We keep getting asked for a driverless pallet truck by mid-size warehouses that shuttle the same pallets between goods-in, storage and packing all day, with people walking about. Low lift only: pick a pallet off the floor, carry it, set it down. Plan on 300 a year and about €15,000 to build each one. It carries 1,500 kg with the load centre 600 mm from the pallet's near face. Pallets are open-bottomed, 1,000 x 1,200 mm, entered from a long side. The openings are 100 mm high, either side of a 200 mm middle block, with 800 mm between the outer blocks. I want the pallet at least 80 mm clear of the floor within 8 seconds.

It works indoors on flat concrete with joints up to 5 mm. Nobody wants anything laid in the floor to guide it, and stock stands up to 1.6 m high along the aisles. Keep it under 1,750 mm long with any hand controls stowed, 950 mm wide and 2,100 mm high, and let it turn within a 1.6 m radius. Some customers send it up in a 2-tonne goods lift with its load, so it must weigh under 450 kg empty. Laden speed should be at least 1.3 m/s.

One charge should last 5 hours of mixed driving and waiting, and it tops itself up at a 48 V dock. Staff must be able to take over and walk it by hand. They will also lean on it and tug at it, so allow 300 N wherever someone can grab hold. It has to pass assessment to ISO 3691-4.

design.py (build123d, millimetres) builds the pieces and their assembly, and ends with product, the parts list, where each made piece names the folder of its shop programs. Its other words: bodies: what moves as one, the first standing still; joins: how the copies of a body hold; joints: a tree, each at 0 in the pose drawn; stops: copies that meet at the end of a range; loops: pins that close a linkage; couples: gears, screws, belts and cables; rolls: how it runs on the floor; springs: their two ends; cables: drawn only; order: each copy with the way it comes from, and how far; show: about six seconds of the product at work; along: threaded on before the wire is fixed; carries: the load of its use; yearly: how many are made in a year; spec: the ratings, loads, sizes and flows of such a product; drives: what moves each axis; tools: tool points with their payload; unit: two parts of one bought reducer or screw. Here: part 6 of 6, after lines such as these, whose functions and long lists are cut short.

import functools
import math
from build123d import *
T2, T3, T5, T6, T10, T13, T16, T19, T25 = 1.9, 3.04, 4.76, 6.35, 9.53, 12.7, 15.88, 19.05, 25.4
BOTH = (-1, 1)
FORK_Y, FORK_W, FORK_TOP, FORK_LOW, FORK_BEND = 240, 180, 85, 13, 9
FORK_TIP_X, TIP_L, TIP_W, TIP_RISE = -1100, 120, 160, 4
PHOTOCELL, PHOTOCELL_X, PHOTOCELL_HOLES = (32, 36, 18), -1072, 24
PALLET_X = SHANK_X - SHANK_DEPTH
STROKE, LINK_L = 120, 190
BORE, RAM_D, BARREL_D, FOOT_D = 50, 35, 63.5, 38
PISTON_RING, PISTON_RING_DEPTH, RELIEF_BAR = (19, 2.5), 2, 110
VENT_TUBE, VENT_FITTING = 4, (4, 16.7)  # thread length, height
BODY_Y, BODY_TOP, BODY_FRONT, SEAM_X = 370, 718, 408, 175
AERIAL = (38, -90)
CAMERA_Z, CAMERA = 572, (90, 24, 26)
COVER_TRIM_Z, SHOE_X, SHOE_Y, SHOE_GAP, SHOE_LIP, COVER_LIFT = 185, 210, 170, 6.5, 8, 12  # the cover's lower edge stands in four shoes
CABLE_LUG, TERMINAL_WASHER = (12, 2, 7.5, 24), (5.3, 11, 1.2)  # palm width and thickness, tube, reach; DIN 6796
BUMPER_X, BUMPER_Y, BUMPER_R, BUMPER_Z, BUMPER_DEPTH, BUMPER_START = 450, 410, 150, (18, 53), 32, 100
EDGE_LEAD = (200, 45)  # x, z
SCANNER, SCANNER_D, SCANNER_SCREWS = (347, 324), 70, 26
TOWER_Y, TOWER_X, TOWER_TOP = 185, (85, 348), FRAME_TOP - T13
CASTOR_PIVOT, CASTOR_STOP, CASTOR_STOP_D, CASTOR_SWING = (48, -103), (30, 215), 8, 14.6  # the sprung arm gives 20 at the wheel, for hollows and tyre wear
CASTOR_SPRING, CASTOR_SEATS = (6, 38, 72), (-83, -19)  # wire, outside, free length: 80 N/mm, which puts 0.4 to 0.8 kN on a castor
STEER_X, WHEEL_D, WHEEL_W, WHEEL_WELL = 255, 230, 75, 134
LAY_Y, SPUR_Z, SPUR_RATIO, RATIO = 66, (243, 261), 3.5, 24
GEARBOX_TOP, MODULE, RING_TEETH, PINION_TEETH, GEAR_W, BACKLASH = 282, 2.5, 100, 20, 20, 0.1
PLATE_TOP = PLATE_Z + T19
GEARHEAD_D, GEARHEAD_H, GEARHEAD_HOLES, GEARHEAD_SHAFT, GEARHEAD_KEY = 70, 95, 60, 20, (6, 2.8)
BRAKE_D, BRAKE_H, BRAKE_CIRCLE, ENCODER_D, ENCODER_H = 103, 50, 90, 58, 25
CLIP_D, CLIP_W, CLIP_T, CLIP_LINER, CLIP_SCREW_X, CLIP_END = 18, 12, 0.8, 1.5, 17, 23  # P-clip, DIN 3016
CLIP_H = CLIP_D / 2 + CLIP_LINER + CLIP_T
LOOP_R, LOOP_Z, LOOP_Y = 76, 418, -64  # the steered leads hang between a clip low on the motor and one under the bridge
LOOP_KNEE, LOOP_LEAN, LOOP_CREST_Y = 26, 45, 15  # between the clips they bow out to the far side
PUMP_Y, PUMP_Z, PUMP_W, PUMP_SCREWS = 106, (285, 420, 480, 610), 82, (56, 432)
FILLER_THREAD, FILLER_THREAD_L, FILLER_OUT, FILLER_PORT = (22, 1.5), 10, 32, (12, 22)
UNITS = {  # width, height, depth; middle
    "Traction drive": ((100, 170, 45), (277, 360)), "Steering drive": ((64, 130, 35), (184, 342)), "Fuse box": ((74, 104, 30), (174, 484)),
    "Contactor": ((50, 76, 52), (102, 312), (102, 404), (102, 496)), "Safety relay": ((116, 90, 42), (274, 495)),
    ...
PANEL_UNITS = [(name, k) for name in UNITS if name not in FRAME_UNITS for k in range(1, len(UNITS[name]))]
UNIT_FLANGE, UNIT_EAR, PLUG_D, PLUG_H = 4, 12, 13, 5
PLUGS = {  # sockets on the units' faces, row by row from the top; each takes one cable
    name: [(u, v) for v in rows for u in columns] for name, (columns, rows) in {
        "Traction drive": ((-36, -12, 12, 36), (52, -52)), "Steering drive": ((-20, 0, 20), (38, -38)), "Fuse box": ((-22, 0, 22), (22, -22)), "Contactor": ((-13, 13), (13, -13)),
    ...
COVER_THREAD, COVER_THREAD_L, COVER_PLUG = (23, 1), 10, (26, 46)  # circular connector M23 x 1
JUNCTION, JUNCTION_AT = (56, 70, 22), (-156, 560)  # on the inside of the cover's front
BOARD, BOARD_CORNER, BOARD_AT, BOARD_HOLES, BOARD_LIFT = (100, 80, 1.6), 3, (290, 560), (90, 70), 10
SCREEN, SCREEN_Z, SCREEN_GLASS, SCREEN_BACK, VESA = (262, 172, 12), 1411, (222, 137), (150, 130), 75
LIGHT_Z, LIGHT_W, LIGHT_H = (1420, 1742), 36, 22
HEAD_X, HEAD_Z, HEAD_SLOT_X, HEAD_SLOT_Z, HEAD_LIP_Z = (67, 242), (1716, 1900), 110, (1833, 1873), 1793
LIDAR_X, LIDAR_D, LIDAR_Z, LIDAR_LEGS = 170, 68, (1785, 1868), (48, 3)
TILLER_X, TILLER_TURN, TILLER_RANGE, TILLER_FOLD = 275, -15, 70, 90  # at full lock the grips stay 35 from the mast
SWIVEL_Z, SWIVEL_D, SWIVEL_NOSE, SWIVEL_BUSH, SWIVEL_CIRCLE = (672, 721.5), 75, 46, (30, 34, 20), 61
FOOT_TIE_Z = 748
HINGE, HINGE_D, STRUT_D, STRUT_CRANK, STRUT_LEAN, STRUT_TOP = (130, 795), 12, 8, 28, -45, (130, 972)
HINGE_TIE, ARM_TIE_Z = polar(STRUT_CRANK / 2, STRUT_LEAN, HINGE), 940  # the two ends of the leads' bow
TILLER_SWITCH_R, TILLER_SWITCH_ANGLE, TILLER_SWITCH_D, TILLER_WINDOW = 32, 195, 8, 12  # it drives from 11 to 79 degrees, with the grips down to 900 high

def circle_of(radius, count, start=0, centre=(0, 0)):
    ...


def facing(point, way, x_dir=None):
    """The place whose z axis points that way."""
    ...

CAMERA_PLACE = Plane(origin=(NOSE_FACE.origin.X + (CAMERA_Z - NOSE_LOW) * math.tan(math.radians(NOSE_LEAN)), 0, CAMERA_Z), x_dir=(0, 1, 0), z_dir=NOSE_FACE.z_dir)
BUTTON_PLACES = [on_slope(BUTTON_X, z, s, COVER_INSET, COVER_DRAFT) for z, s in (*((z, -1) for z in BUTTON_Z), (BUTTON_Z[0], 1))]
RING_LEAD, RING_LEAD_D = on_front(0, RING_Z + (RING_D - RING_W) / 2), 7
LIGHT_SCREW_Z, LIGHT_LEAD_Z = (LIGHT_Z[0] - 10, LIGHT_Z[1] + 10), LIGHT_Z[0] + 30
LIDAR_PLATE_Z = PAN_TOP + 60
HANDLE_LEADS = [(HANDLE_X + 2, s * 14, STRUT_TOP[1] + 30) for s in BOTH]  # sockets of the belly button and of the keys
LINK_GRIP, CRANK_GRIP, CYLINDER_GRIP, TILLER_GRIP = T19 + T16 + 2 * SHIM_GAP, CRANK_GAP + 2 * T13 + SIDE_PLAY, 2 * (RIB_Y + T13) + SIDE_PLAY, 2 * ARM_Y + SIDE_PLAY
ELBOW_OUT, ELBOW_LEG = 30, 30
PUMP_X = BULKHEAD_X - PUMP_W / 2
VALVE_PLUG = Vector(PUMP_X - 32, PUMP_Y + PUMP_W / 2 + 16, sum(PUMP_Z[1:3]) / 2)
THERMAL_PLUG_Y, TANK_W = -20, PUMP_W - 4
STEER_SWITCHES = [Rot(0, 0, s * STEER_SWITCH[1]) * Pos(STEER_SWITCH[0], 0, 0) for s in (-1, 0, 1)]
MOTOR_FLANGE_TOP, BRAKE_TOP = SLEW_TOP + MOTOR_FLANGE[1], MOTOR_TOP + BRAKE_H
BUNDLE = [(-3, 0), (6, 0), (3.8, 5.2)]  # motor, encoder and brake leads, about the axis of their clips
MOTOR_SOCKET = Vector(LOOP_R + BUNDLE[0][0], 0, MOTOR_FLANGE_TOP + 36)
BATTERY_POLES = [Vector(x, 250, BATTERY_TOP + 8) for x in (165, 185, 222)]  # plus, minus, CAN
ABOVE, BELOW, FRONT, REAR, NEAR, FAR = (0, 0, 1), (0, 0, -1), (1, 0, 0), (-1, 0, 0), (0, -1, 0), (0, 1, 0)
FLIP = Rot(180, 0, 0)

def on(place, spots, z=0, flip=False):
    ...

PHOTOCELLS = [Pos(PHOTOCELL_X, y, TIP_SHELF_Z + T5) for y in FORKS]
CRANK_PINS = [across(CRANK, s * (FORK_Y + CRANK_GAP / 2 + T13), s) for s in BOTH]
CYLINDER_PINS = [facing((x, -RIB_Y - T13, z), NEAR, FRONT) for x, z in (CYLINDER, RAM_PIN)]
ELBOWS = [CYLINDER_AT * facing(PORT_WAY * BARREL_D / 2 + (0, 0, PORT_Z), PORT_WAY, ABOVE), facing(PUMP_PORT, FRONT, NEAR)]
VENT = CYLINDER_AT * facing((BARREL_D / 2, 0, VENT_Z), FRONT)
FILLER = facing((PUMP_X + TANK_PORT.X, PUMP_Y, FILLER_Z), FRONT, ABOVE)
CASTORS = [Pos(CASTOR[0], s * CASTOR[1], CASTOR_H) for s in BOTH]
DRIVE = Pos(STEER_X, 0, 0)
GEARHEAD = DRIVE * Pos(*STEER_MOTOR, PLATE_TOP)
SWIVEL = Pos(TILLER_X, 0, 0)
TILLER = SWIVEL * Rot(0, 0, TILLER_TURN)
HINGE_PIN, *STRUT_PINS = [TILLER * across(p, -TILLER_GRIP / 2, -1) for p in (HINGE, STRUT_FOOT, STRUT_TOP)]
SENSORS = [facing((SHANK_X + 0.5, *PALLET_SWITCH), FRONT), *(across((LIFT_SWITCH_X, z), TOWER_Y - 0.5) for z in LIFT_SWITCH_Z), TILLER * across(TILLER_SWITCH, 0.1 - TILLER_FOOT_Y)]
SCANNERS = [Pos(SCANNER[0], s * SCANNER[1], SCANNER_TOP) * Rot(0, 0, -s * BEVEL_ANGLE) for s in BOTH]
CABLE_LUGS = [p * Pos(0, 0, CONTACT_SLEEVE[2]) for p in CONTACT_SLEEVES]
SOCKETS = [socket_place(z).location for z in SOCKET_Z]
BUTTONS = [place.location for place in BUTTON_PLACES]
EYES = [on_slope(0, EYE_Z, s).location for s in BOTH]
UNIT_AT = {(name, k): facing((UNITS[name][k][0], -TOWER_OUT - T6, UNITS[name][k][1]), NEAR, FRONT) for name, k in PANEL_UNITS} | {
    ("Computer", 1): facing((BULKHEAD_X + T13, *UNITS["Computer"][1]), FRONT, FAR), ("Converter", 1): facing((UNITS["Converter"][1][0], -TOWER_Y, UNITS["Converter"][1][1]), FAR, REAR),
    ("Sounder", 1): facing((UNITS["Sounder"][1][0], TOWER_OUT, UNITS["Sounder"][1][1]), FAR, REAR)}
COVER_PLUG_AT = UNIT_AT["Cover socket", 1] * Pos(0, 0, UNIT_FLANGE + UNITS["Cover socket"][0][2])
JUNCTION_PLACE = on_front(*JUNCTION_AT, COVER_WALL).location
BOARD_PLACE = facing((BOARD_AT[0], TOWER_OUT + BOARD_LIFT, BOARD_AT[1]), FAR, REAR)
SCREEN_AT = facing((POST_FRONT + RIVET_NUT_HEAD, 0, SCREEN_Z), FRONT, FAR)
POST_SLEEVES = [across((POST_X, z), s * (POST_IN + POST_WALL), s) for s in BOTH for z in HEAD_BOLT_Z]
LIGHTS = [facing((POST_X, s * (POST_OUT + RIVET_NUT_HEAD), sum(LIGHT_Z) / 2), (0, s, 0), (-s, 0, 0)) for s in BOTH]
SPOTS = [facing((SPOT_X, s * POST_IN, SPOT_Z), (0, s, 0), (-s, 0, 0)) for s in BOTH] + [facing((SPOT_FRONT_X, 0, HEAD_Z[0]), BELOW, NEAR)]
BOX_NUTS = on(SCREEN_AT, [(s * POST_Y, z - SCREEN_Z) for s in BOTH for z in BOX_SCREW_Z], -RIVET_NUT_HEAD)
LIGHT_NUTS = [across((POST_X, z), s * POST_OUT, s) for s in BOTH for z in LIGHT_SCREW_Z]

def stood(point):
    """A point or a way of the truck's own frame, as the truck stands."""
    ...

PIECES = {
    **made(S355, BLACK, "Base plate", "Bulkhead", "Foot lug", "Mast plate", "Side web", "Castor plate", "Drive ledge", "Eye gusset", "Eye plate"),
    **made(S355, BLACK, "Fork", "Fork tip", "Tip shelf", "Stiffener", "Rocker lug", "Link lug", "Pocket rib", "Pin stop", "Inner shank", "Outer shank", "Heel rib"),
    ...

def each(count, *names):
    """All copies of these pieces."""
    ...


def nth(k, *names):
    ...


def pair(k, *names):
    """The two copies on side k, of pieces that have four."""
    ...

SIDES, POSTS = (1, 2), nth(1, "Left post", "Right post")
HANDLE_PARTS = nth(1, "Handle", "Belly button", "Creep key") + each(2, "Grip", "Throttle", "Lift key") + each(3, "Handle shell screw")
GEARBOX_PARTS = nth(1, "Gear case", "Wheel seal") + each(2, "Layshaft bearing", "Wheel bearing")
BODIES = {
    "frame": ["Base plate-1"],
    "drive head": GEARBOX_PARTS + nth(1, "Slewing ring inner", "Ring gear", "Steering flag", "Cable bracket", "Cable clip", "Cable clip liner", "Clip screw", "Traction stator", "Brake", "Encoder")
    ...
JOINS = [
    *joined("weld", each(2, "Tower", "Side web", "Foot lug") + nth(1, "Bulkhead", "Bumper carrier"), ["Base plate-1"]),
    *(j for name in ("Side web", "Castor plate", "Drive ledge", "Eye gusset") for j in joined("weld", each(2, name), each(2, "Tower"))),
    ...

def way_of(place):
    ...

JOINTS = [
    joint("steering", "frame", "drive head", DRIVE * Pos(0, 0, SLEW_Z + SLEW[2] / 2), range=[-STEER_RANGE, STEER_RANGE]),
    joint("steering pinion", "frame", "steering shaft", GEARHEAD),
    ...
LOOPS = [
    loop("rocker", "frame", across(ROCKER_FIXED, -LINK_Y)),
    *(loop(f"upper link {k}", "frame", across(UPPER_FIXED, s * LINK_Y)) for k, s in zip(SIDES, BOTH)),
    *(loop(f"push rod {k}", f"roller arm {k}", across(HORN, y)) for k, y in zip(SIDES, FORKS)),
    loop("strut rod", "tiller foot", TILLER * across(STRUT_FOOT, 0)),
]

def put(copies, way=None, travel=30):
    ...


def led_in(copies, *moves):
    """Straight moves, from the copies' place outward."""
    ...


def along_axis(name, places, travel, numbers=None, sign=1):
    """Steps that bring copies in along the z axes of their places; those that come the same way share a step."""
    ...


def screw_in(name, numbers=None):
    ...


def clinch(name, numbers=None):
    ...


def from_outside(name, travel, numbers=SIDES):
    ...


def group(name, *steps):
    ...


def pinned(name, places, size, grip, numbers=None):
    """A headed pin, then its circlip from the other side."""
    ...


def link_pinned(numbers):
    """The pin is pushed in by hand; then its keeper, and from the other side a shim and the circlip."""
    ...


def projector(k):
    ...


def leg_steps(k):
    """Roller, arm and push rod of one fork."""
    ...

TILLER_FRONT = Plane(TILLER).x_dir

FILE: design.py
FORK_STEPS = [
    *leg_steps(1), *leg_steps(2),
    group("rocker", put(["Rocker shaft-1"]), *from_outside("Rocker arm", 120), *from_outside("Crank", 70, (2, 3)), *from_outside("Crank", 30, (1, 4)), *from_outside("Link bush", 20, (5, 6))),
    *(group(f"upper link {k}", put(nth(k, "Upper link")), put(nth(k, "Link bush") + nth(k + 2, "Link bush"), way, 20)) for k, way in zip(SIDES, (NEAR, FAR))),
    group("gland", put(["Gland-1"]), put(["Gland O-ring-1"], BELOW, 12), put(["Rod seal-1"], ABOVE), put(["Wiper-1"], ABOVE, 8)),
    group("ram", put(["Piston-1"]), put(["Piston seal-1"], ABOVE, 16), put(["Wear ring-1"], BELOW, 10), put(["Piston O-ring-1"], ABOVE, 5), put(["Ram-1"], ABOVE, 25)),
    group("cylinder", put(["Cylinder base-1"]), put(["Cylinder barrel-1"], ABOVE, 20), put(["@ram"], ABOVE, 180), put(["@gland"], ABOVE, 105), *along_axis("Elbow", ELBOWS, 12, [1]), put(["Vent fitting-1"], FRONT, 6)),
    group("forks", put(["Heel wall-1"]), put(each(2, "Fork"), BELOW, 60), put(each(4, "Stiffener"), BELOW, 80), put(each(2, "Fork tip"), REAR), put(each(2, "Tip shelf"), BELOW, 40),
          put(["Heel bar-1"], ABOVE), put(each(2, "Inner shank", "Outer shank"), REAR), put(["Heel rib-1"], REAR, 50), put(each(2, "Rocker lug", "Link lug", "Pocket rib"), FRONT, 70), put(["Pin stop-2"], NEAR),
          *from_outside("Rocker bush", 30), put(each(2, "Photocell"), REAR, 50), *screw_in("Photocell screw"), put(["Pallet switch-1"], FRONT), put(["Switch nut-1"], FRONT),
          put(["@rocker"], FRONT, 80), put(each(2, "Rocker shim"), FRONT, 55), *from_outside("Rocker pin", 85), put(each(2, "Rocker lock pin"), ABOVE, 55),
          put(["@leg 1", "@leg 2"], BELOW, 90), put(each(2, "Pivot collar"), BELOW, 65), put(each(2, "Pivot pin"), FAR, 185), put(each(2, "Pivot set screw"), BELOW, 18),
          put(each(4, "Rod end spacer"), FRONT), *pinned("Crank", CRANK_PINS, 16, CRANK_GRIP),
          put(["@upper link 1", "@upper link 2"], FRONT, 60), *link_pinned(SIDES), put(["@cylinder"], FRONT, 80), *pinned("Cylinder", CYLINDER_PINS, 20, CYLINDER_GRIP, [2])),
]
DRIVE_STEPS = [
    group("drive plate", put(["Drive plate-1"]), put(nth(1, "Slewing ring outer", "Slewing ring inner"), BELOW), *screw_in("Slewing ring screw"), put(each(3, "Steering switch"), ABOVE),
          *screw_in("Steering switch screw"), *screw_in("Steering stop"), put(nth(1, "Steering gearhead", "Steering motor", "Gearhead shaft"), ABOVE, 85), *screw_in("Gearhead screw"),
          put(["Steering pinion-1"], BELOW, 45), put(["Pinion washer-1"], BELOW), *screw_in("Pinion screw")),
    group("cable bracket", put(["Cable bracket-1"]), put(nth(1, "Cable clip", "Cable clip liner"), REAR), *screw_in("Clip screw", [1])),
    group("drive unit", put(GEARBOX_PARTS + nth(1, "Input pinion", "Layshaft", "Wheel shaft")), put(nth(1, "Wheel rim", "Drive tyre"), NEAR, 70), *screw_in("Wheel screw"), put(["Ring gear-1"], ABOVE, 20),
          put(["@drive plate"], ABOVE), put(nth(1, "Traction stator", "Traction rotor"), ABOVE, 80), *(led_in([copy], (0, 42, 0), (0, 0, 20), (80, 0, 0)) for copy in ("Steering flag-1", "@cable bracket")),
          *screw_in("Motor screw"), *screw_in("Flag screw"),
          put(nth(1, "Brake", "Brake disc"), ABOVE, 80), *screw_in("Brake screw"), put(["Encoder-1"], ABOVE), *screw_in("Encoder screw")),
]
BODY_STEPS = [
    group("charging bars", put(["Insulator-1"]), put(each(3, "Charging bar"), FRONT), *screw_in("Bar screw"),
          *(put(each(3, name), REAR, 10) for name in ("Contact sleeve", "Cable lug", "Terminal washer")), *screw_in("Terminal screw")),
    group("socket panel", put(["Socket panel-1"]), *clinch("Tie nut", [1])),
    group("skirt", put(["Skirt-1"]), put(each(2, "Corner pod", "Pod front"), FRONT), put(each(2, "Pod lid"), BELOW, 70), put(each(4, "Cover shoe") + each(2, "Skirt bracket"), ABOVE), put(each(4, "Insulator stud"), FRONT, 18),
          put(each(6, "Levelling screw"), ABOVE, 7), put(each(2, "Obstacle scanner"), BELOW, 70), *screw_in("Scanner screw"), put(["@charging bars"], REAR), put(each(4, "Insulator nut"), REAR, 10)),

    group("shell", put(["Shell-1"]), put(each(2, "Rear panel"), REAR), put(["@socket panel"], -Plane(SOCKETS[0]).z_dir), *clinch("Hatch nut"),
          put(nth(1, "Charge socket", "Network socket", "USB socket"), way_of(SOCKETS[0])), put(each(2, "Socket nut") + ["Network socket nut-1"], -Plane(SOCKETS[0]).z_dir), put(["Aerial-1"], ABOVE), put(["Aerial nut-1"], BELOW),
          *screw_in("Tie screw", [1])),
    *(group(f"cover bracket {k}", put(nth(k, "Cover bracket")), *clinch("Cover nut", [k])) for k in SIDES),
    group("cover", put(["Cover-1"]), put(["@cover bracket 1", "@cover bracket 2"], REAR, 60), put(each(2, "Cover spacer"), ABOVE), put(["Deck-1"], ABOVE), *screw_in("Cover screw"),
          put(["Light ring-1"], FRONT), put(["Depth camera-1"], -CAMERA_PLACE.z_dir, 12), put(["Cover junction-1"], REAR),
          put(nth(1, "Stop button", "Stop button head", "Start button", "Key switch", "Key"), way_of(BUTTONS[0]), 20), put(nth(2, "Stop button", "Stop button head"), way_of(BUTTONS[3]), 20),
          *along_axis("Button nut", BUTTONS, 16, sign=-1), put(nth(1, "Stop contacts", "Start contacts", "Key contacts"), -BUTTON_PLACES[0].z_dir, 12), put(["Stop contacts-2"], -BUTTON_PLACES[3].z_dir, 12)),
    group("tiller foot", put(["Tiller foot-1"]), put(["Foot end-1"], TILLER_FRONT), put(each(2, "Tiller lug"), ABOVE), put(["Swivel stop-1"], BELOW), *screw_in("Tie screw", [4])),
    group("tiller arm", put(["Tiller front-1"]), put(each(2, "Tiller cheek"), -TILLER_FRONT, 90), put(["Tiller back-1"], -TILLER_FRONT), put(nth(1, "Gas spring tube", "Gas spring rod"), BELOW, 230),
          put(each(2, "Upper strut spacer"), ABOVE, 55), *pinned("Strut", STRUT_PINS, STRUT_D, TILLER_GRIP, [2]), put(HANDLE_PARTS, ABOVE, 175), *screw_in("Handle screw")),
    group("swivel", put(["Swivel housing-1"]), put(["Swivel bush-1"], BELOW), put(["Swivel bush-2"], ABOVE)),
    group("tiller", put(["Bridge-1"]), put(["@swivel"], BELOW), *screw_in("Swivel screw"), *screw_in("Tie screw", [5]), put(nth(2, "Cable clip", "Cable clip liner"), BELOW), *screw_in("Clip screw", [2]),
          put(["Friction washer-1"], ABOVE), put(["Spindle-1"], ABOVE, 70),
          *(put([copy], BELOW, 18) for copy in nth(1, "Swivel spring", "Swivel shim", "Spindle circlip")), put(["Magnet ring-1"], BELOW, 14),
          put(["Angle reader-1"], BELOW), *screw_in("Reader screw"), put(["@tiller foot"], ABOVE), *screw_in("Tiller foot screw"), put(["Tiller cable bush-1"], ABOVE),
          *along_axis("Tiller switch", SENSORS[3:], 40, sign=-1), *along_axis("Tiller switch nut", SENSORS[3:], 34), put(each(2, "Lower strut spacer"), TILLER_FRONT), put(["@tiller arm"], ABOVE, 70),
          *pinned("Hinge", [HINGE_PIN], HINGE_D, TILLER_GRIP), *pinned("Strut", STRUT_PINS, STRUT_D, TILLER_GRIP, [1])),
]
MAST_STEPS = [
    group("mast", put(["Mast foot-1"]), put(POSTS, ABOVE), put(each(2, "Post cap"), ABOVE)),
    group("collar", put(["Collar-1"]), put(["Collar top-1"], REAR, 110)),
    group("screen box", put(["Screen box-1"]), put(["Screen apron-1"], FRONT)),
    group("lidar", put(["Lidar plate-1"]), put(["Lidar-1"], ABOVE), *screw_in("Lidar screw")),
    group("head pan", put(["Head pan-1"]), *clinch("Pan nut"), *clinch("Projector nut", (5, 6)), put(projector(3), BELOW), *screw_in("Projector screw", (5, 6)), put(each(3, "Lidar standoff"), ABOVE), put(["@lidar"], ABOVE), *screw_in("Standoff screw")),
    group("head deck", put(["Head deck-1"]), *clinch("Tie nut", (2, 3))),
    group("head", put(["Head cap-1"]), put(["@head deck"], FRONT, 180), *from_outside("Head side", 20), *clinch("Head nut"), *clinch("Projector nut", (1, 2, 3, 4)),
          *(put(projector(k), way) for k, way in zip(SIDES, (NEAR, FAR))), *screw_in("Projector screw", (1, 2, 3, 4)), *screw_in("Tie screw", (2, 3))),
]
ORDER = [
    put(["Base plate-1"]), put(each(2, "Tower"), ABOVE), put(["Bulkhead-1"], REAR), put(each(2, "Foot lug"), ABOVE, 185), put(["Pin stop-1"], ABOVE), put(each(2, "Drive ledge"), FRONT, 160), put(["Mast plate-1"], ABOVE),
    *from_outside("Side web", 30), *from_outside("Castor plate", 30), put(["Battery tray-1"], FAR), *from_outside("Eye gusset", 30), *along_axis("Eye plate", EYES, 20), put(["Bumper carrier-1"], ABOVE, 40),
    *clinch("Battery nut"), *from_outside("Tower cable bush", 14), put(each(2, "Mast cable bush"), BELOW, 14), put(["Safety edge-1"], ABOVE, 40),
    led_in(["Computer-1"], (30, 0, 0), (0, -100, 0), (300, 0, 0)), put(["Sounder-1"], FAR), *screw_in("Control screw", range(1, 7)),
    *(led_in(copies, (0, 23, 0), (-95, 0, 0), (0, 200, 0)) for copies in (each(2, "Proximity switch"), ["Switch nut-2", "Switch nut-3"])),
    *FORK_STEPS, put(["@forks"], REAR, 260), *link_pinned((3, 4, 5, 6)),
    *pinned("Cylinder", CYLINDER_PINS, 20, CYLINDER_GRIP, [1]),
    put(each(2, "Castor top", "Castor fork", "Castor arm", "Castor spring", "Castor wheel", "Castor tread"), BELOW, 170), *screw_in("Castor screw"),
    put(["Electrics plate-1"], NEAR), *screw_in("Panel screw"), put([f"{name}-{k}" for name, k in PANEL_UNITS], NEAR), *screw_in("Unit screw"),
    put(each(4, "Board standoff"), FAR, 12), put(["Output board-1"], FAR), *screw_in("Board screw"),
    *BODY_STEPS, put(["@shell"], ABOVE, 700), *screw_in("Shell screw"), *along_axis("Lifting eye", EYES, 20), put(["@tiller"], ABOVE, 80), *screw_in("Bridge screw"),
    *MAST_STEPS, put(["@mast"], ABOVE), *screw_in("Mast screw"), put(["@collar"], ABOVE, 1120), *screw_in("Collar screw"),
    *along_axis("Screen box nut", BOX_NUTS, 16), *along_axis("Light nut", LIGHT_NUTS, 14),
    put(["@head"], ABOVE, 160), *along_axis("Post sleeve", POST_SLEEVES, 40), *screw_in("Head screw"), put(["Head cable bush-1"], FAR, 20), put(["Head cable bush-2"], NEAR, 20), put(["@head pan"], BELOW, 160), *screw_in("Pan screw"),
    put(["@screen box"], FRONT), *screw_in("Screen box screw"), put(["Screen cable bush-1"], FRONT), put(nth(1, "Screen", "Screen bezel", "Screen glass"), FRONT, 40), *screw_in("Screen screw"),
    *(put(nth(k, "Light bar", "Light bar lens"), way) for k, way in zip(SIDES, (NEAR, FAR))), *screw_in("Light screw"),
    # What wears goes in last, and comes out the same way with forks, shell, mast and tiller in place
    led_in(nth(1, "Valve block", "Pump motor", "Oil tank"), (0, -6, 0), (-22, 0, 0), (0, 0, 450)), *screw_in("Pump screw"), *along_axis("Elbow", ELBOWS, 25, [2]), put(["Filler-1"], FRONT),
    put(["Hatch-1"], ABOVE), *screw_in("Hatch screw"),
    *DRIVE_STEPS, led_in(["@drive unit"], (0, 0, 55), (400, 0, 0)), put(each(2, "Drive plate pin"), ABOVE, 40), *screw_in("Drive plate screw"),
    put(["Converter-1"], FRONT, 110), *screw_in("Control screw", range(7, 11)), led_in(["@skirt"], (0, 0, 20), (300, 0, 0)),
    *(led_in(pair(k, "Skirt screw"), (0, 0, 32), (0, s * 120, 0)) for k, s in zip(SIDES, BOTH)),
    put(["Battery-1"], FRONT, 400), *screw_in("Battery screw"), put(["Cover plug-1"], NEAR, 12), led_in(["@cover"], (0, 0, COVER_LIFT), (300, 0, 0)), *screw_in("Deck screw"),
]


def cable(d, finish, start, end, *way):
    """From socket to socket: so far straight out, round the corners at 3.5 diameters, through each place along its z axis, and so far straight in.
    A body's name says what carries the corners after it; between two bodies the cable hangs in a free loop."""
    body, corners = "frame", []
    for item in way:
        if isinstance(item, str):
            body = item
        elif isinstance(item, Location):
            corners.append((body, item.position, way_of(item)))
        else:
            corners.append((body, Vector(item) if isinstance(item, tuple) else ((end if corners else start) * Pos(0, 0, item)).position, None))
    corners = [(corners[0][0], start.position, None), *corners, (body, end.position, None)]
    through = [[corners[0][0], stood(start), stood(way_of(start))]]
    for (before, a, _), (body, b, held), (after, c, _) in zip(corners, corners[1:], corners[2:]):
        if held:
            through.append([body, stood(b), stood(held)])
            continue
        come, go = (b - a).normalized(), (c - b).normalized()
        r, bend, inward = 3.5 * d, math.radians(come.get_angle(go)), (go - come * come.dot(go)).normalized()
        centre, steps = b - come * r * math.tan(bend / 2) + inward * r, math.ceil(bend / 0.8)
        for k in range(0 if before == body else steps, steps + 1 if after == body else 1):
            sin, cos = math.sin(bend * k / steps), math.cos(bend * k / steps)
            through.append([body, stood(centre + (come * sin - inward * cos) * r), stood(come * cos + inward * sin)])
    return {"d": d, "finish": finish, "through": through + [[body, stood(end), stood(-Plane(end).z_dir)]]}


def plug(name, number, k=1):
    if name == "Output board":
        return BOARD_PLACE * Pos(*PLUGS[name][number], BOARD[2])
    return UNIT_AT[name, k] * Pos(*PLUGS[name][number], UNIT_FLANGE + UNITS[name][0][2] + PLUG_H)


def contacts(k, v=0):
    return BUTTONS[k] * facing((19, v, -28), FRONT)


def junction(side, v=0):
    """A cable entry in one side of the cover's junction box, or with side 0 the one underneath."""
    width, height, depth = JUNCTION
    return JUNCTION_PLACE * (facing((side * width / 2, v, -depth / 2), (side, 0, 0)) if side else facing((0, -height / 2, -depth / 2), NEAR))


def steered(k, turn):
    """Up through the clip on the drive head, over in one free bow, and through the clip under the bridge as far as y = turn."""
    u, v = BUNDLE[k]
    x, z = STEER_X + LOOP_R + u, TOWER_TOP - CLIP_H + v
    knee = (x, v, LOOP_Z + LOOP_KNEE - v / 2)
    return (*[(x, v, MOTOR_SOCKET.Z + 2)] * (k > 0), knee, Pos(*knee) * Rot(-LOOP_LEAN, 0, 0) * Pos(0, 0, LOOP_KNEE - CLIP_W / 2),
            "frame", facing((x, LOOP_CREST_Y + v, z), NEAR), facing((x, LOOP_Y - CLIP_W / 2, z), NEAR), (x, turn, z))


def over_hinge(k):
    """From the handle into the foot, in front of the hinge pin: folding the tiller only slackens the lead."""
    (x, y, _), (u, z), floor = HANDLE_LEADS[k], HINGE_TIE, FOOT_TIE_Z
    return "tiller arm", TILLER * facing((x, y, ARM_TIE_Z), BELOW), "tiller foot", TILLER * facing((u, y, z), (-1, 0, -1)), tuple((TILLER * Pos(u + floor - z, y, floor)).position)


PLUS, MINUS, POWER, SIGNAL, SAFETY, DATA = "red rubber", "black rubber", "orange rubber", "grey rubber", "yellow rubber", "green rubber"
POLES = [Pos(*pole) for pole in BATTERY_POLES]
PUMP_POLES = [Pos(PUMP_X + s * 14, PUMP_Y, PUMP_Z[3]) for s in BOTH]
THERMAL_PLUG = Pos(PUMP_X, PUMP_Y + THERMAL_PLUG_Y, PUMP_Z[3])
ENCODER_PLUG = DRIVE * facing((0, -ENCODER_D / 2, BRAKE_TOP + 16), NEAR)
BRAKE_PLUG = DRIVE * facing((0, BRAKE_D / 2, BRAKE_TOP - 16), FAR)
BAR_LUGS = [p * facing((-CABLE_LUG[3], 0, CABLE_LUG[2] / 2), REAR) for p in CABLE_LUGS]
SOCKET_BACKS = [p * Pos(0, 0, -22) * FLIP for p in SOCKETS]
CHARGE_POLES = on(SOCKET_BACKS[0], circle_of(4, 3, 30))  # minus, plus, pilot
SENSOR_PLUGS = [p * Pos(0, 0, 36) for p in SENSORS[:3]] + [SENSORS[3] * facing((0, 1 - TILLER_SWITCH_D / 2, 34.5), NEAR)]
SWITCH_LEADS = [DRIVE * place * Pos(0, 0, PLATE_TOP + 10) for place in STEER_SWITCHES]
CHARGE, MAIN, PUMP = 1, 2, 3  # the contactors

# Rails. Each socket and terminal takes one cable, and every 48 V return lands on the minus bar.
#   48 V, always live: battery > the fuse box's bus bar; 16 mm2. Over CAN the drives keep the whole draw under the battery's 90 A.
#   48 V, switched: 100 A fuse > main contactor > the drive fuse box's bus bar. From there: 80 A fuse > traction drive (40 A), 16 mm2; 30 A fuse > pump contactor >
#     pump motor (25 A), 16 mm2; 20 A fuse > steering drive (12 A), 4 mm2.
#   48 V, 2.2 A: 5 A fuse > precharge relay and its 22 ohm > the switched bus bar. The main contactor closes 1 s later, once both drives report a full DC link.
#   48 V, 46 A: charging bars > charge contactor > 60 A fuse > battery; 16 mm2. The dock's pilot current runs from the pilot bar through the pilot relay's coil to minus.
#     Only that relay's contact, on the 24 V side, lets the charge contactor close, so the bars are dead off the dock.
#   48 V, 20 A: charge socket > 25 A fuse > battery; 4 mm2. It charges with the key off and wakes a flat battery; while a plug is in, its pilot loop bars travel.
#   48 V, 6 A: 10 A fuse > key switch > converter.   24 V, 12.5 A: converter > computer, safety relay, output board, and the logic of both drives, which stay awake through any stop.
# Drivers and inputs
#   Traction drive: traction motor.   Steering drive: steering motor.   Both are on CAN, and get their encoder's signals from the safety relay.
#   Safety relay, in: both motor encoders, the three steering switches, both scanners, safety edge, pallet switch, both stop buttons, start button, the key's two modes,
#     tiller switch, tiller angle, belly button, pilot relay, charge socket's pilot, the pump motor's thermal switch, and each contactor's mirror contact.
#   Safety relay, out: precharge relay, three contactors, the drives' safe torque off, the scanners' field sets and, on both poles, the brake and the lowering valve.
#     It picks the field set from speed, direction and steering angle, and trips above 0.3 m/s forks first or in the dock's short field, where the brake stops the laden truck in 35 mm.
#     A scanner, edge or speed trip takes the torque off, drops the brake and stops the lift; a stop button also drops the main contactor. A welded contactor bars the next start.
#     In manual it locks out driverless travel, mutes the scanners, allows walking speed, and obeys the tiller switch and the belly button.
#   Output board: both lamps, three projectors, light ring, sounder.
#   Computer: lidar, camera, screen, aerial, sockets, battery, tiller head, both lift switches.
# All that sits on the cover is wired to its junction box. One lead, long enough to stand the cover on the floor, plugs into the electrics plate.
# Cables are tied to adhesive mounts every 200 and at both ends of each loop; the ties are left out
CABLES = [
    cable(12, MINUS, ELBOWS[0] * facing((ELBOW_LEG, 0, ELBOW_OUT), FRONT), ELBOWS[1] * facing((ELBOW_LEG, 0, ELBOW_OUT), FRONT), "cylinder", 52, "frame", 52),  # hose EN 857 1SC DN6, in one free bow of R75 or more
    cable(VENT_TUBE, "blue plastic", VENT * Pos(0, 0, VENT_FITTING[1]), FILLER * facing((*FILLER_PORT, FILLER_OUT), FAR), "cylinder", 18, "frame", 12),  # the cylinder's vent
    cable(8, PLUS, POLES[0], plug("Fuse box", 1), 87, (158, 208, 663), (167, -203, 669), 49),  # 48 V plus
    cable(8, PLUS, plug("Fuse box", 3), plug("Contactor", 1, MAIN), 34, 62),
    cable(8, PLUS, plug("Contactor", 0, MAIN), plug("Drive fuse box", 0), 50, 23),
    cable(8, PLUS, plug("Drive fuse box", 2), plug("Traction drive", 4), 16, 62),
    cable(8, PLUS, plug("Drive fuse box", 3), plug("Contactor", 2, PUMP), 23, (167, -299, 319), 32),
    cable(8, PLUS, plug("Contactor", 0, PUMP), PUMP_POLES[0], 51, (33, -198, 699), 88),
    cable(5, PLUS, plug("Drive fuse box", 1), plug("Steering drive", 3), 16, 22),
    cable(8, PLUS, BAR_LUGS[2], plug("Contactor", 2, CHARGE), 10, (388, -189, 176), (273, -280, 209), 32),
    cable(8, PLUS, plug("Contactor", 0, CHARGE), plug("Fuse box", 4), 36, 24),
    cable(5, PLUS, CHARGE_POLES[1], plug("Fuse box", 2), 20, 42),
    cable(8, MINUS, POLES[1], plug("Minus bar", 0), 21, (196, 201, 663), (181, -194, 666), (197, -330, 453), 22),  # 48 V minus
    cable(8, MINUS, plug("Minus bar", 1), plug("Traction drive", 6), 13, 98),
    cable(8, MINUS, plug("Minus bar", 3), PUMP_POLES[1], 41, (207, -315, 368), (54, -202, 688), 97),
    cable(5, MINUS, plug("Minus bar", 4), plug("Steering drive", 4), 17, 21),
    cable(8, MINUS, BAR_LUGS[0], plug("Minus bar", 8), 10, (380, -206, 112), 64),
    cable(5, MINUS, CHARGE_POLES[0], plug("Minus bar", 6), 23, 33),
    cable(4, PLUS, plug("Fuse box", 0), plug("Precharge relay", 2), 18, 13),  # precharge, and its relay's coil
    cable(4, PLUS, plug("Precharge relay", 1), plug("Drive fuse box", 4), 12, (122, -267, 523), 30),
    cable(4, SAFETY, plug("Safety relay", 8), plug("Precharge relay", 0), 42, 17),
    cable(3.5, SIGNAL, BAR_LUGS[1], plug("Pilot relay", 2), 10, (382, -151, 180), (347, -232, 528), 15),  # dock's pilot: coil, return, contact
    cable(3.5, MINUS, plug("Pilot relay", 1), plug("Minus bar", 7), 17, (308, -262, 233), 10),
    cable(3.5, SAFETY, plug("Pilot relay", 0), plug("Safety relay", 11), 40, 16),
    cable(3.5, SAFETY, CHARGE_POLES[2], plug("Safety relay", 17), 14, 47),  # charge socket's pilot
    cable(4, PLUS, plug("Fuse box", 5), plug("Cover socket", 0), 23, 36),  # through the cover's socket: the key's supply, and the converter
    cable(4, PLUS, plug("Cover socket", 1), plug("Converter", 4), 26, (364, -195, 312), 21),
    cable(4, MINUS, plug("Minus bar", 2), plug("Converter", 5), 28, (359, -189, 356), 22),
    cable(7, SAFETY, plug("Cover socket", 3), plug("Safety relay", 25), 40, 49),  # stop buttons, start button and the key's modes
    cable(3.5, SIGNAL, plug("Cover socket", 2), plug("Output board", 5), 41, (213, -267, 560), (232, -223, 670), (228, 205, 668), 16),  # light ring
    cable(4, DATA, plug("Cover socket", 4), plug("Computer", 12), 13, (192, -283, 401), (189, -199, 674), 20),  # camera
    cable(9, SIGNAL, junction(0), COVER_PLUG_AT * Pos(0, 0, COVER_PLUG[1]), 250, (357, -240, 290), (300, -320, 375), (250, -335, 310), 22),  # the cover's one lead
    cable(5, PLUS, contacts(2, -4), junction(-1, -21), 10, 10),  # on the cover: the key's supply (two cores) and modes, start, stops, camera, ring
    cable(4, SAFETY, contacts(2, 4), junction(-1, -7), 10, 10),
    cable(3.5, SIGNAL, contacts(1), junction(-1, 7), 10, 10),
    cable(4, SAFETY, contacts(0), junction(-1, 21), 10, 13),
    cable(4, SAFETY, contacts(3), junction(1, 21), 25, (378, 190, 630), (380, -70, 630), 10),
    cable(4, DATA, CAMERA_PLACE.location * Pos(0, 0, -CAMERA[2]) * FLIP, junction(1), 18, 10),
    cable(3.5, SIGNAL, RING_LEAD.location * FLIP, junction(1, -21), 14, 10),
    cable(5, SIGNAL, plug("Converter", 3), plug("Computer", 3), 10, (257, -114, 627), (185, 95, 647), 11),  # 24 V
    cable(5, SIGNAL, plug("Converter", 2), plug("Output board", 8), 11, (263, -103, 647), (229, -2, 657), (226, 223, 648), 31),
    cable(5, SIGNAL, plug("Converter", 0), plug("Safety relay", 6), 93, (356, -183, 574), 98),
    cable(4, SIGNAL, plug("Converter", 6), plug("Traction drive", 7), 26, (360, -191, 415), 32),
    cable(4, SIGNAL, plug("Converter", 1), plug("Steering drive", 1), 45, (245, -205, 668), (173, -300, 560), 15),
    cable(12, POWER, DRIVE * Pos(*MOTOR_SOCKET), plug("Traction drive", 2), "drive head", *steered(0, -91), (202, -196, 676), (201, -281, 521), 55),  # traction motor, encoder and brake, in torsion cables
    cable(6, DATA, ENCODER_PLUG, plug("Safety relay", 5), "drive head", 37, (STEER_X, -66, 440), (337, -52, 388), *steered(1, -93), (222, -201, 653), (222, -277, 555), 23),
    cable(5, SIGNAL, BRAKE_PLUG, plug("Safety relay", 19), "drive head", 19, (STEER_X, 66, 440), (335, 54, 388), *steered(2, -135), (220, -194, 673), (206, -276, 502), 20),
    cable(7, POWER, plug("Steering drive", 0), GEARHEAD * Pos(-12, 0, GEARHEAD_H + 125), 48, (148, -272, 591), (166, -185, 668), 15),  # steering motor, encoder and switches
    cable(6, DATA, plug("Safety relay", 7), GEARHEAD * Pos(12, 0, GEARHEAD_H + 125), 14, (234, -326, 500), (204, -213, 690), 14),
    cable(3.5, SAFETY, plug("Safety relay", 20), SWITCH_LEADS[0], 49, (361, -166, 420), 10),
    cable(3.5, SAFETY, plug("Safety relay", 13), SWITCH_LEADS[1], 46, (350, -207, 453), 10),
    cable(3.5, SAFETY, plug("Safety relay", 12), SWITCH_LEADS[2], 20, (203, -197, 659), (290, 178, 630), (290, 178, 430), 30),
    cable(5, DATA, plug("Traction drive", 5), plug("Steering drive", 5), 20, 41),  # CAN
    cable(5, DATA, plug("Computer", 5), plug("Traction drive", 0), 19, (175, -222, 651), (182, -276, 510), 31),
    cable(5, DATA, POLES[2], plug("Computer", 9), 56, (214, 215, 657), 11),
    cable(6, SAFETY, plug("Safety relay", 24), plug("Traction drive", 1), 19, 26),  # to each drive: safe torque off, and its encoder's signals
    cable(6, SAFETY, plug("Safety relay", 23), plug("Steering drive", 2), 32, 50),
    cable(5, DATA, plug("Computer", 6), plug("Safety relay", 1), 16, (178, 61, 633), (226, -197, 667), 49),  # computer to safety relay
    cable(5, SAFETY, plug("Safety relay", 14), plug("Contactor", 3, PUMP), 22, (271, -265, 410), 57),  # coil and mirror contact, four cores each
    cable(5, SAFETY, plug("Safety relay", 21), plug("Contactor", 3, MAIN), 38, 47),
    cable(5, SAFETY, plug("Safety relay", 22), plug("Contactor", 3, CHARGE), 32, 72),
    cable(4, SAFETY, plug("Safety relay", 0), facing(VALVE_PLUG, FAR), 26, (232, -196, 663), (213, 237, 655), (60, 256, 517), (14, 225, 490), 36),  # lowering valve
    cable(3.5, SAFETY, plug("Safety relay", 9), THERMAL_PLUG, 59, (48, -180, 703), 84),  # the pump motor's thermal switch
    cable(5, SAFETY, SCANNERS[0] * facing((0, SCANNER_D / 2, -22), FAR), plug("Safety relay", 26), 20, (318, -278, 183), 33),  # scanners
    cable(5, SAFETY, SCANNERS[1] * facing((0, -SCANNER_D / 2, -22), NEAR), plug("Safety relay", 27), 23, (340, 265, 160), (354, 206, 215), (354, 205, 440), (354, 190, 620), (322, 127, 660), (227, 21, 650), (189, -199, 676), (210, -285, 565), 18),
    cable(3.5, SAFETY, facing((EDGE_LEAD[0], BUMPER_DEPTH - BUMPER_Y, EDGE_LEAD[1]), FAR), plug("Safety relay", 18), 26, (168, -352, 45), 66),  # safety edge
    cable(4, SIGNAL, PHOTOCELLS[0] * facing((PHOTOCELL[0] / 2, 0, PHOTOCELL[2] / 2), FRONT), plug("Safety relay", 15), "forks", 16, (-1000, -160, 66), (-14, -160, 66), (-14, -159, 140), (-10, -130, 260), "frame", (40, -140, 400), (64, -217, 456), 25),
    cable(4, SIGNAL, PHOTOCELLS[1] * facing((PHOTOCELL[0] / 2, 0, PHOTOCELL[2] / 2), FRONT), plug("Safety relay", 16), "forks", 16, (-1000, 160, 66), (-14, 160, 66), (-14, 159, 150), (-14, -70, 150), (-10, -80, 260), "frame", (46, -130, 410), (81, -284, 470), 57),
    cable(4, SIGNAL, SENSOR_PLUGS[0], plug("Safety relay", 10), "forks", 16, (24, -104, 260), "frame", (54, -135, 392), (75, -234, 449), 64),  # pallet switch
    cable(4, SIGNAL, SENSOR_PLUGS[1], plug("Computer", 14), 17, (134, 239, 610), (209, 167, 686), 15),  # lift switches
    cable(4, SIGNAL, SENSOR_PLUGS[2], plug("Computer", 13), 12, (139, 256, 638), (190, 175, 673), 14),
    cable(6, DATA, plug("Output board", 7), plug("Computer", 4), 25, (187, 217, 647), 19),  # output board
    cable(3.5, SIGNAL, plug("Output board", 6), plug("Sounder", 0), 30, 23),  # sounder
    cable(4, SIGNAL, plug("Output board", 4), LIGHTS[0] * Pos(0, LIGHT_LEAD_Z - sum(LIGHT_Z) / 2, 0) * FLIP, 19, (248, 217, 648), (200, -92, 686), (121, -99, 686), 18),  # lamps
    cable(4, SIGNAL, plug("Output board", 3), LIGHTS[1] * Pos(0, LIGHT_LEAD_Z - sum(LIGHT_Z) / 2, 0) * FLIP, 22, (235, 205, 647), (204, 104, 686), (121, 97, 686), 18),
    cable(4, SIGNAL, plug("Output board", 2), SPOTS[0] * FLIP, 15, (209, 230, 665), (208, -84, 690), (112, -90, 692), (112, -92, 1700), (119, -95, 1742), (121, -58, 1742), 20),  # projectors
    cable(4, SIGNAL, plug("Output board", 1), SPOTS[1] * FLIP, 20, (252, 207, 650), (222, 96, 698), (112, 90, 692), (112, 92, 1700), (117, 95, 1746), (117, 58, 1746), 20),
    cable(4, SIGNAL, plug("Output board", 0), SPOTS[2] * FLIP, 19, (256, 208, 656), (229, 88, 688), (130, 87, 682), (130, 90, 1700), (126, 93, 1738), (126, 55, 1738), 22),
    cable(6, DATA, plug("Computer", 2), Pos(LIDAR_X, 0, LIDAR_PLATE_Z + T3) * FLIP, 69, (206, 119, 700), (126, 99, 687), (128, 102, 1690), (121, 100, 1742), (121, 45, 1741), 36),  # lidar
    cable(5, DATA, plug("Computer", 0), SCREEN_AT * facing((-SCREEN_BACK[0] / 2, 0, 20), REAR), 24, (180, -88, 678), (128, -93, 680), (128, -95, 1411), 20),  # screen
    cable(4, DATA, plug("Computer", 1), Pos(*AERIAL, BODY_TOP - 12) * FLIP, 15, (170, 44, 672), 14),  # aerial
    cable(5, DATA, plug("Computer", 7), SOCKET_BACKS[1], 19, (171, 8, 653), (152, -235, 664), 29),  # network and USB sockets
    cable(4, DATA, plug("Computer", 8), SOCKET_BACKS[2], 24, (174, -221, 657), 14),
    cable(6, SIGNAL, TILLER * Pos(*HANDLE_LEADS[1]) * FLIP, plug("Computer", 10), *over_hinge(1), (276, 2, 758), Pos(276, 2, 680) * FLIP, "frame", (272, 5, 636), 10),  # tiller head
    cable(3.5, SAFETY, TILLER * Pos(*HANDLE_LEADS[0]) * FLIP, plug("Safety relay", 2), *over_hinge(0), (271, 0, 762), Pos(271, 0, 660) * FLIP, "frame", facing((269, -36, 624), NEAR), (269, -50, 624), (238, -202, 651), 23),  # belly button
    cable(3.5, SAFETY, SENSOR_PLUGS[3], plug("Safety relay", 3), "tiller foot", 20, (334, -20, 753), (276, -4, 751), Pos(276, -4, 660) * FLIP, "frame", facing((275, -36, 622), NEAR), (275, -50, 622), (242, -202, 651), 23),  # tiller switch
    cable(3.5, SAFETY, SWIVEL * facing((-SWIVEL_CIRCLE / 2 - 8, 0, SWIVEL_Z[0] - 8), REAR), plug("Safety relay", 4), 15, (242, -193, 666), 23),  # tiller angle
]

PAYLOAD, LOAD_CENTRE = 1500, 600
LIFT_FORCE = round(RELIEF_BAR / 10 * math.pi * BORE**2 / 4, -2)

product = {
    "name": "Laser-guided pallet truck",
    "yearly": 300,
    "pieces": PIECES,
    "bodies": BODIES,
    "joins": JOINS,
    "joints": JOINTS,
    "loops": LOOPS,
    "couples": [
        {"follows": "steering pinion", "drive": "steering", "ratio": -RING_TEETH / PINION_TEETH, "between": ["Steering pinion-1", "Ring gear-1"]},
        {"follows": "layshaft", "drive": "traction", "ratio": RATIO / SPUR_RATIO, "between": ["Layshaft-1", "Wheel shaft-1"], "unit": True},
        {"follows": "traction motor", "drive": "layshaft", "ratio": -SPUR_RATIO, "between": ["Input pinion-1", "Layshaft-1"], "unit": True},
    ],
    "stops": [
        *({"joint": f"castor springing {k}", "at": angle, "between": nth(k, "Castor arm", "Castor fork")} for k in SIDES for angle in (0, CASTOR_SWING)),
        {"joint": "lift", "at": 0, "between": ["Piston-1", "Cylinder base-1"]},
        {"joint": "lift", "at": STROKE, "between": ["Piston-1", "Gland-1"]},
        *({"joint": "tiller swivel", "at": s * TILLER_RANGE - TILLER_TURN, "between": ["Swivel stop-1", "Bridge-1"]} for s in BOTH),
        *({"joint": "tiller", "at": angle, "between": ["Tiller cheek-1", "Strut pin-1"]} for angle in (0, TILLER_FOLD)),
    ],
    "springs": [{"copy": f"Castor spring-{k}", "from": [f"castor arm {k}", stood(p * Pos(0, 0, CASTOR_SEATS[0]))], "to": [f"castor fork {k}", stood(p * Pos(0, 0, CASTOR_SEATS[1]))]} for k, p in zip(SIDES, CASTORS)],
    "rolls": {"along": stood(FRONT), "driven_by": "traction",
              "wheels": [["traction", "Drive tyre-1"], *([f"roller {k}", f"Roller tread-{k}"] for k in SIDES), *([f"castor wheel {k}", f"Castor tread-{k}"] for k in SIDES)]},
    "drives": [
        {"joint": "traction", "by": ["Traction stator-1", "Traction rotor-1"], "rated": 105, "peak": 300, "speed": 750, "brake": True},
        {"joint": "steering", "by": ["Steering gearhead-1", "Gearhead shaft-1"], "rated": 210, "peak": 500, "speed": 90, "brake": False},
        {"joint": "lift", "by": ["Cylinder barrel-1", "Ram-1"], "rated": LIFT_FORCE, "peak": LIFT_FORCE, "speed": 20, "brake": True},
    ],
    "tools": [{"on": "Heel wall-1", "at": stood((PALLET_X - LOAD_CENTRE, 0, FORK_TOP)), "payload_kg": PAYLOAD}],
    "carries": [{"on": each(2, "Fork"), "newtons": round(9.81 * PAYLOAD)}],
    "cables": CABLES,
    "order": ORDER,
    "show": [
        {"move": {"traction": -220}, "seconds": 1.5}, {"move": {"lift": STROKE}, "seconds": 1.5}, {"light": True, "seconds": 0.3}, {"move": {"traction": 0}, "seconds": 1.5},
        {"move": {"steering": 60}, "seconds": 0.7}, {"move": {"steering": 0}, "seconds": 0.7}, {"move": {"lift": 0}, "seconds": 1},
        {"move": {"tiller": 50, "tiller swivel": -TILLER_TURN}, "seconds": 0.6}, {"move": {"tiller": 0, "tiller swivel": 0}, "seconds": 0.6},
    ],
    "spec": {"size": [2 * BUMPER_Y, BUMPER_X - FORK_TIP_X, HEAD_Z[1]], "grams": 390000, "volts": 48, "run_hours": 5,
             "loads": [{"in": "Cylinder barrel-1", "bar": RELIEF_BAR}]},
}
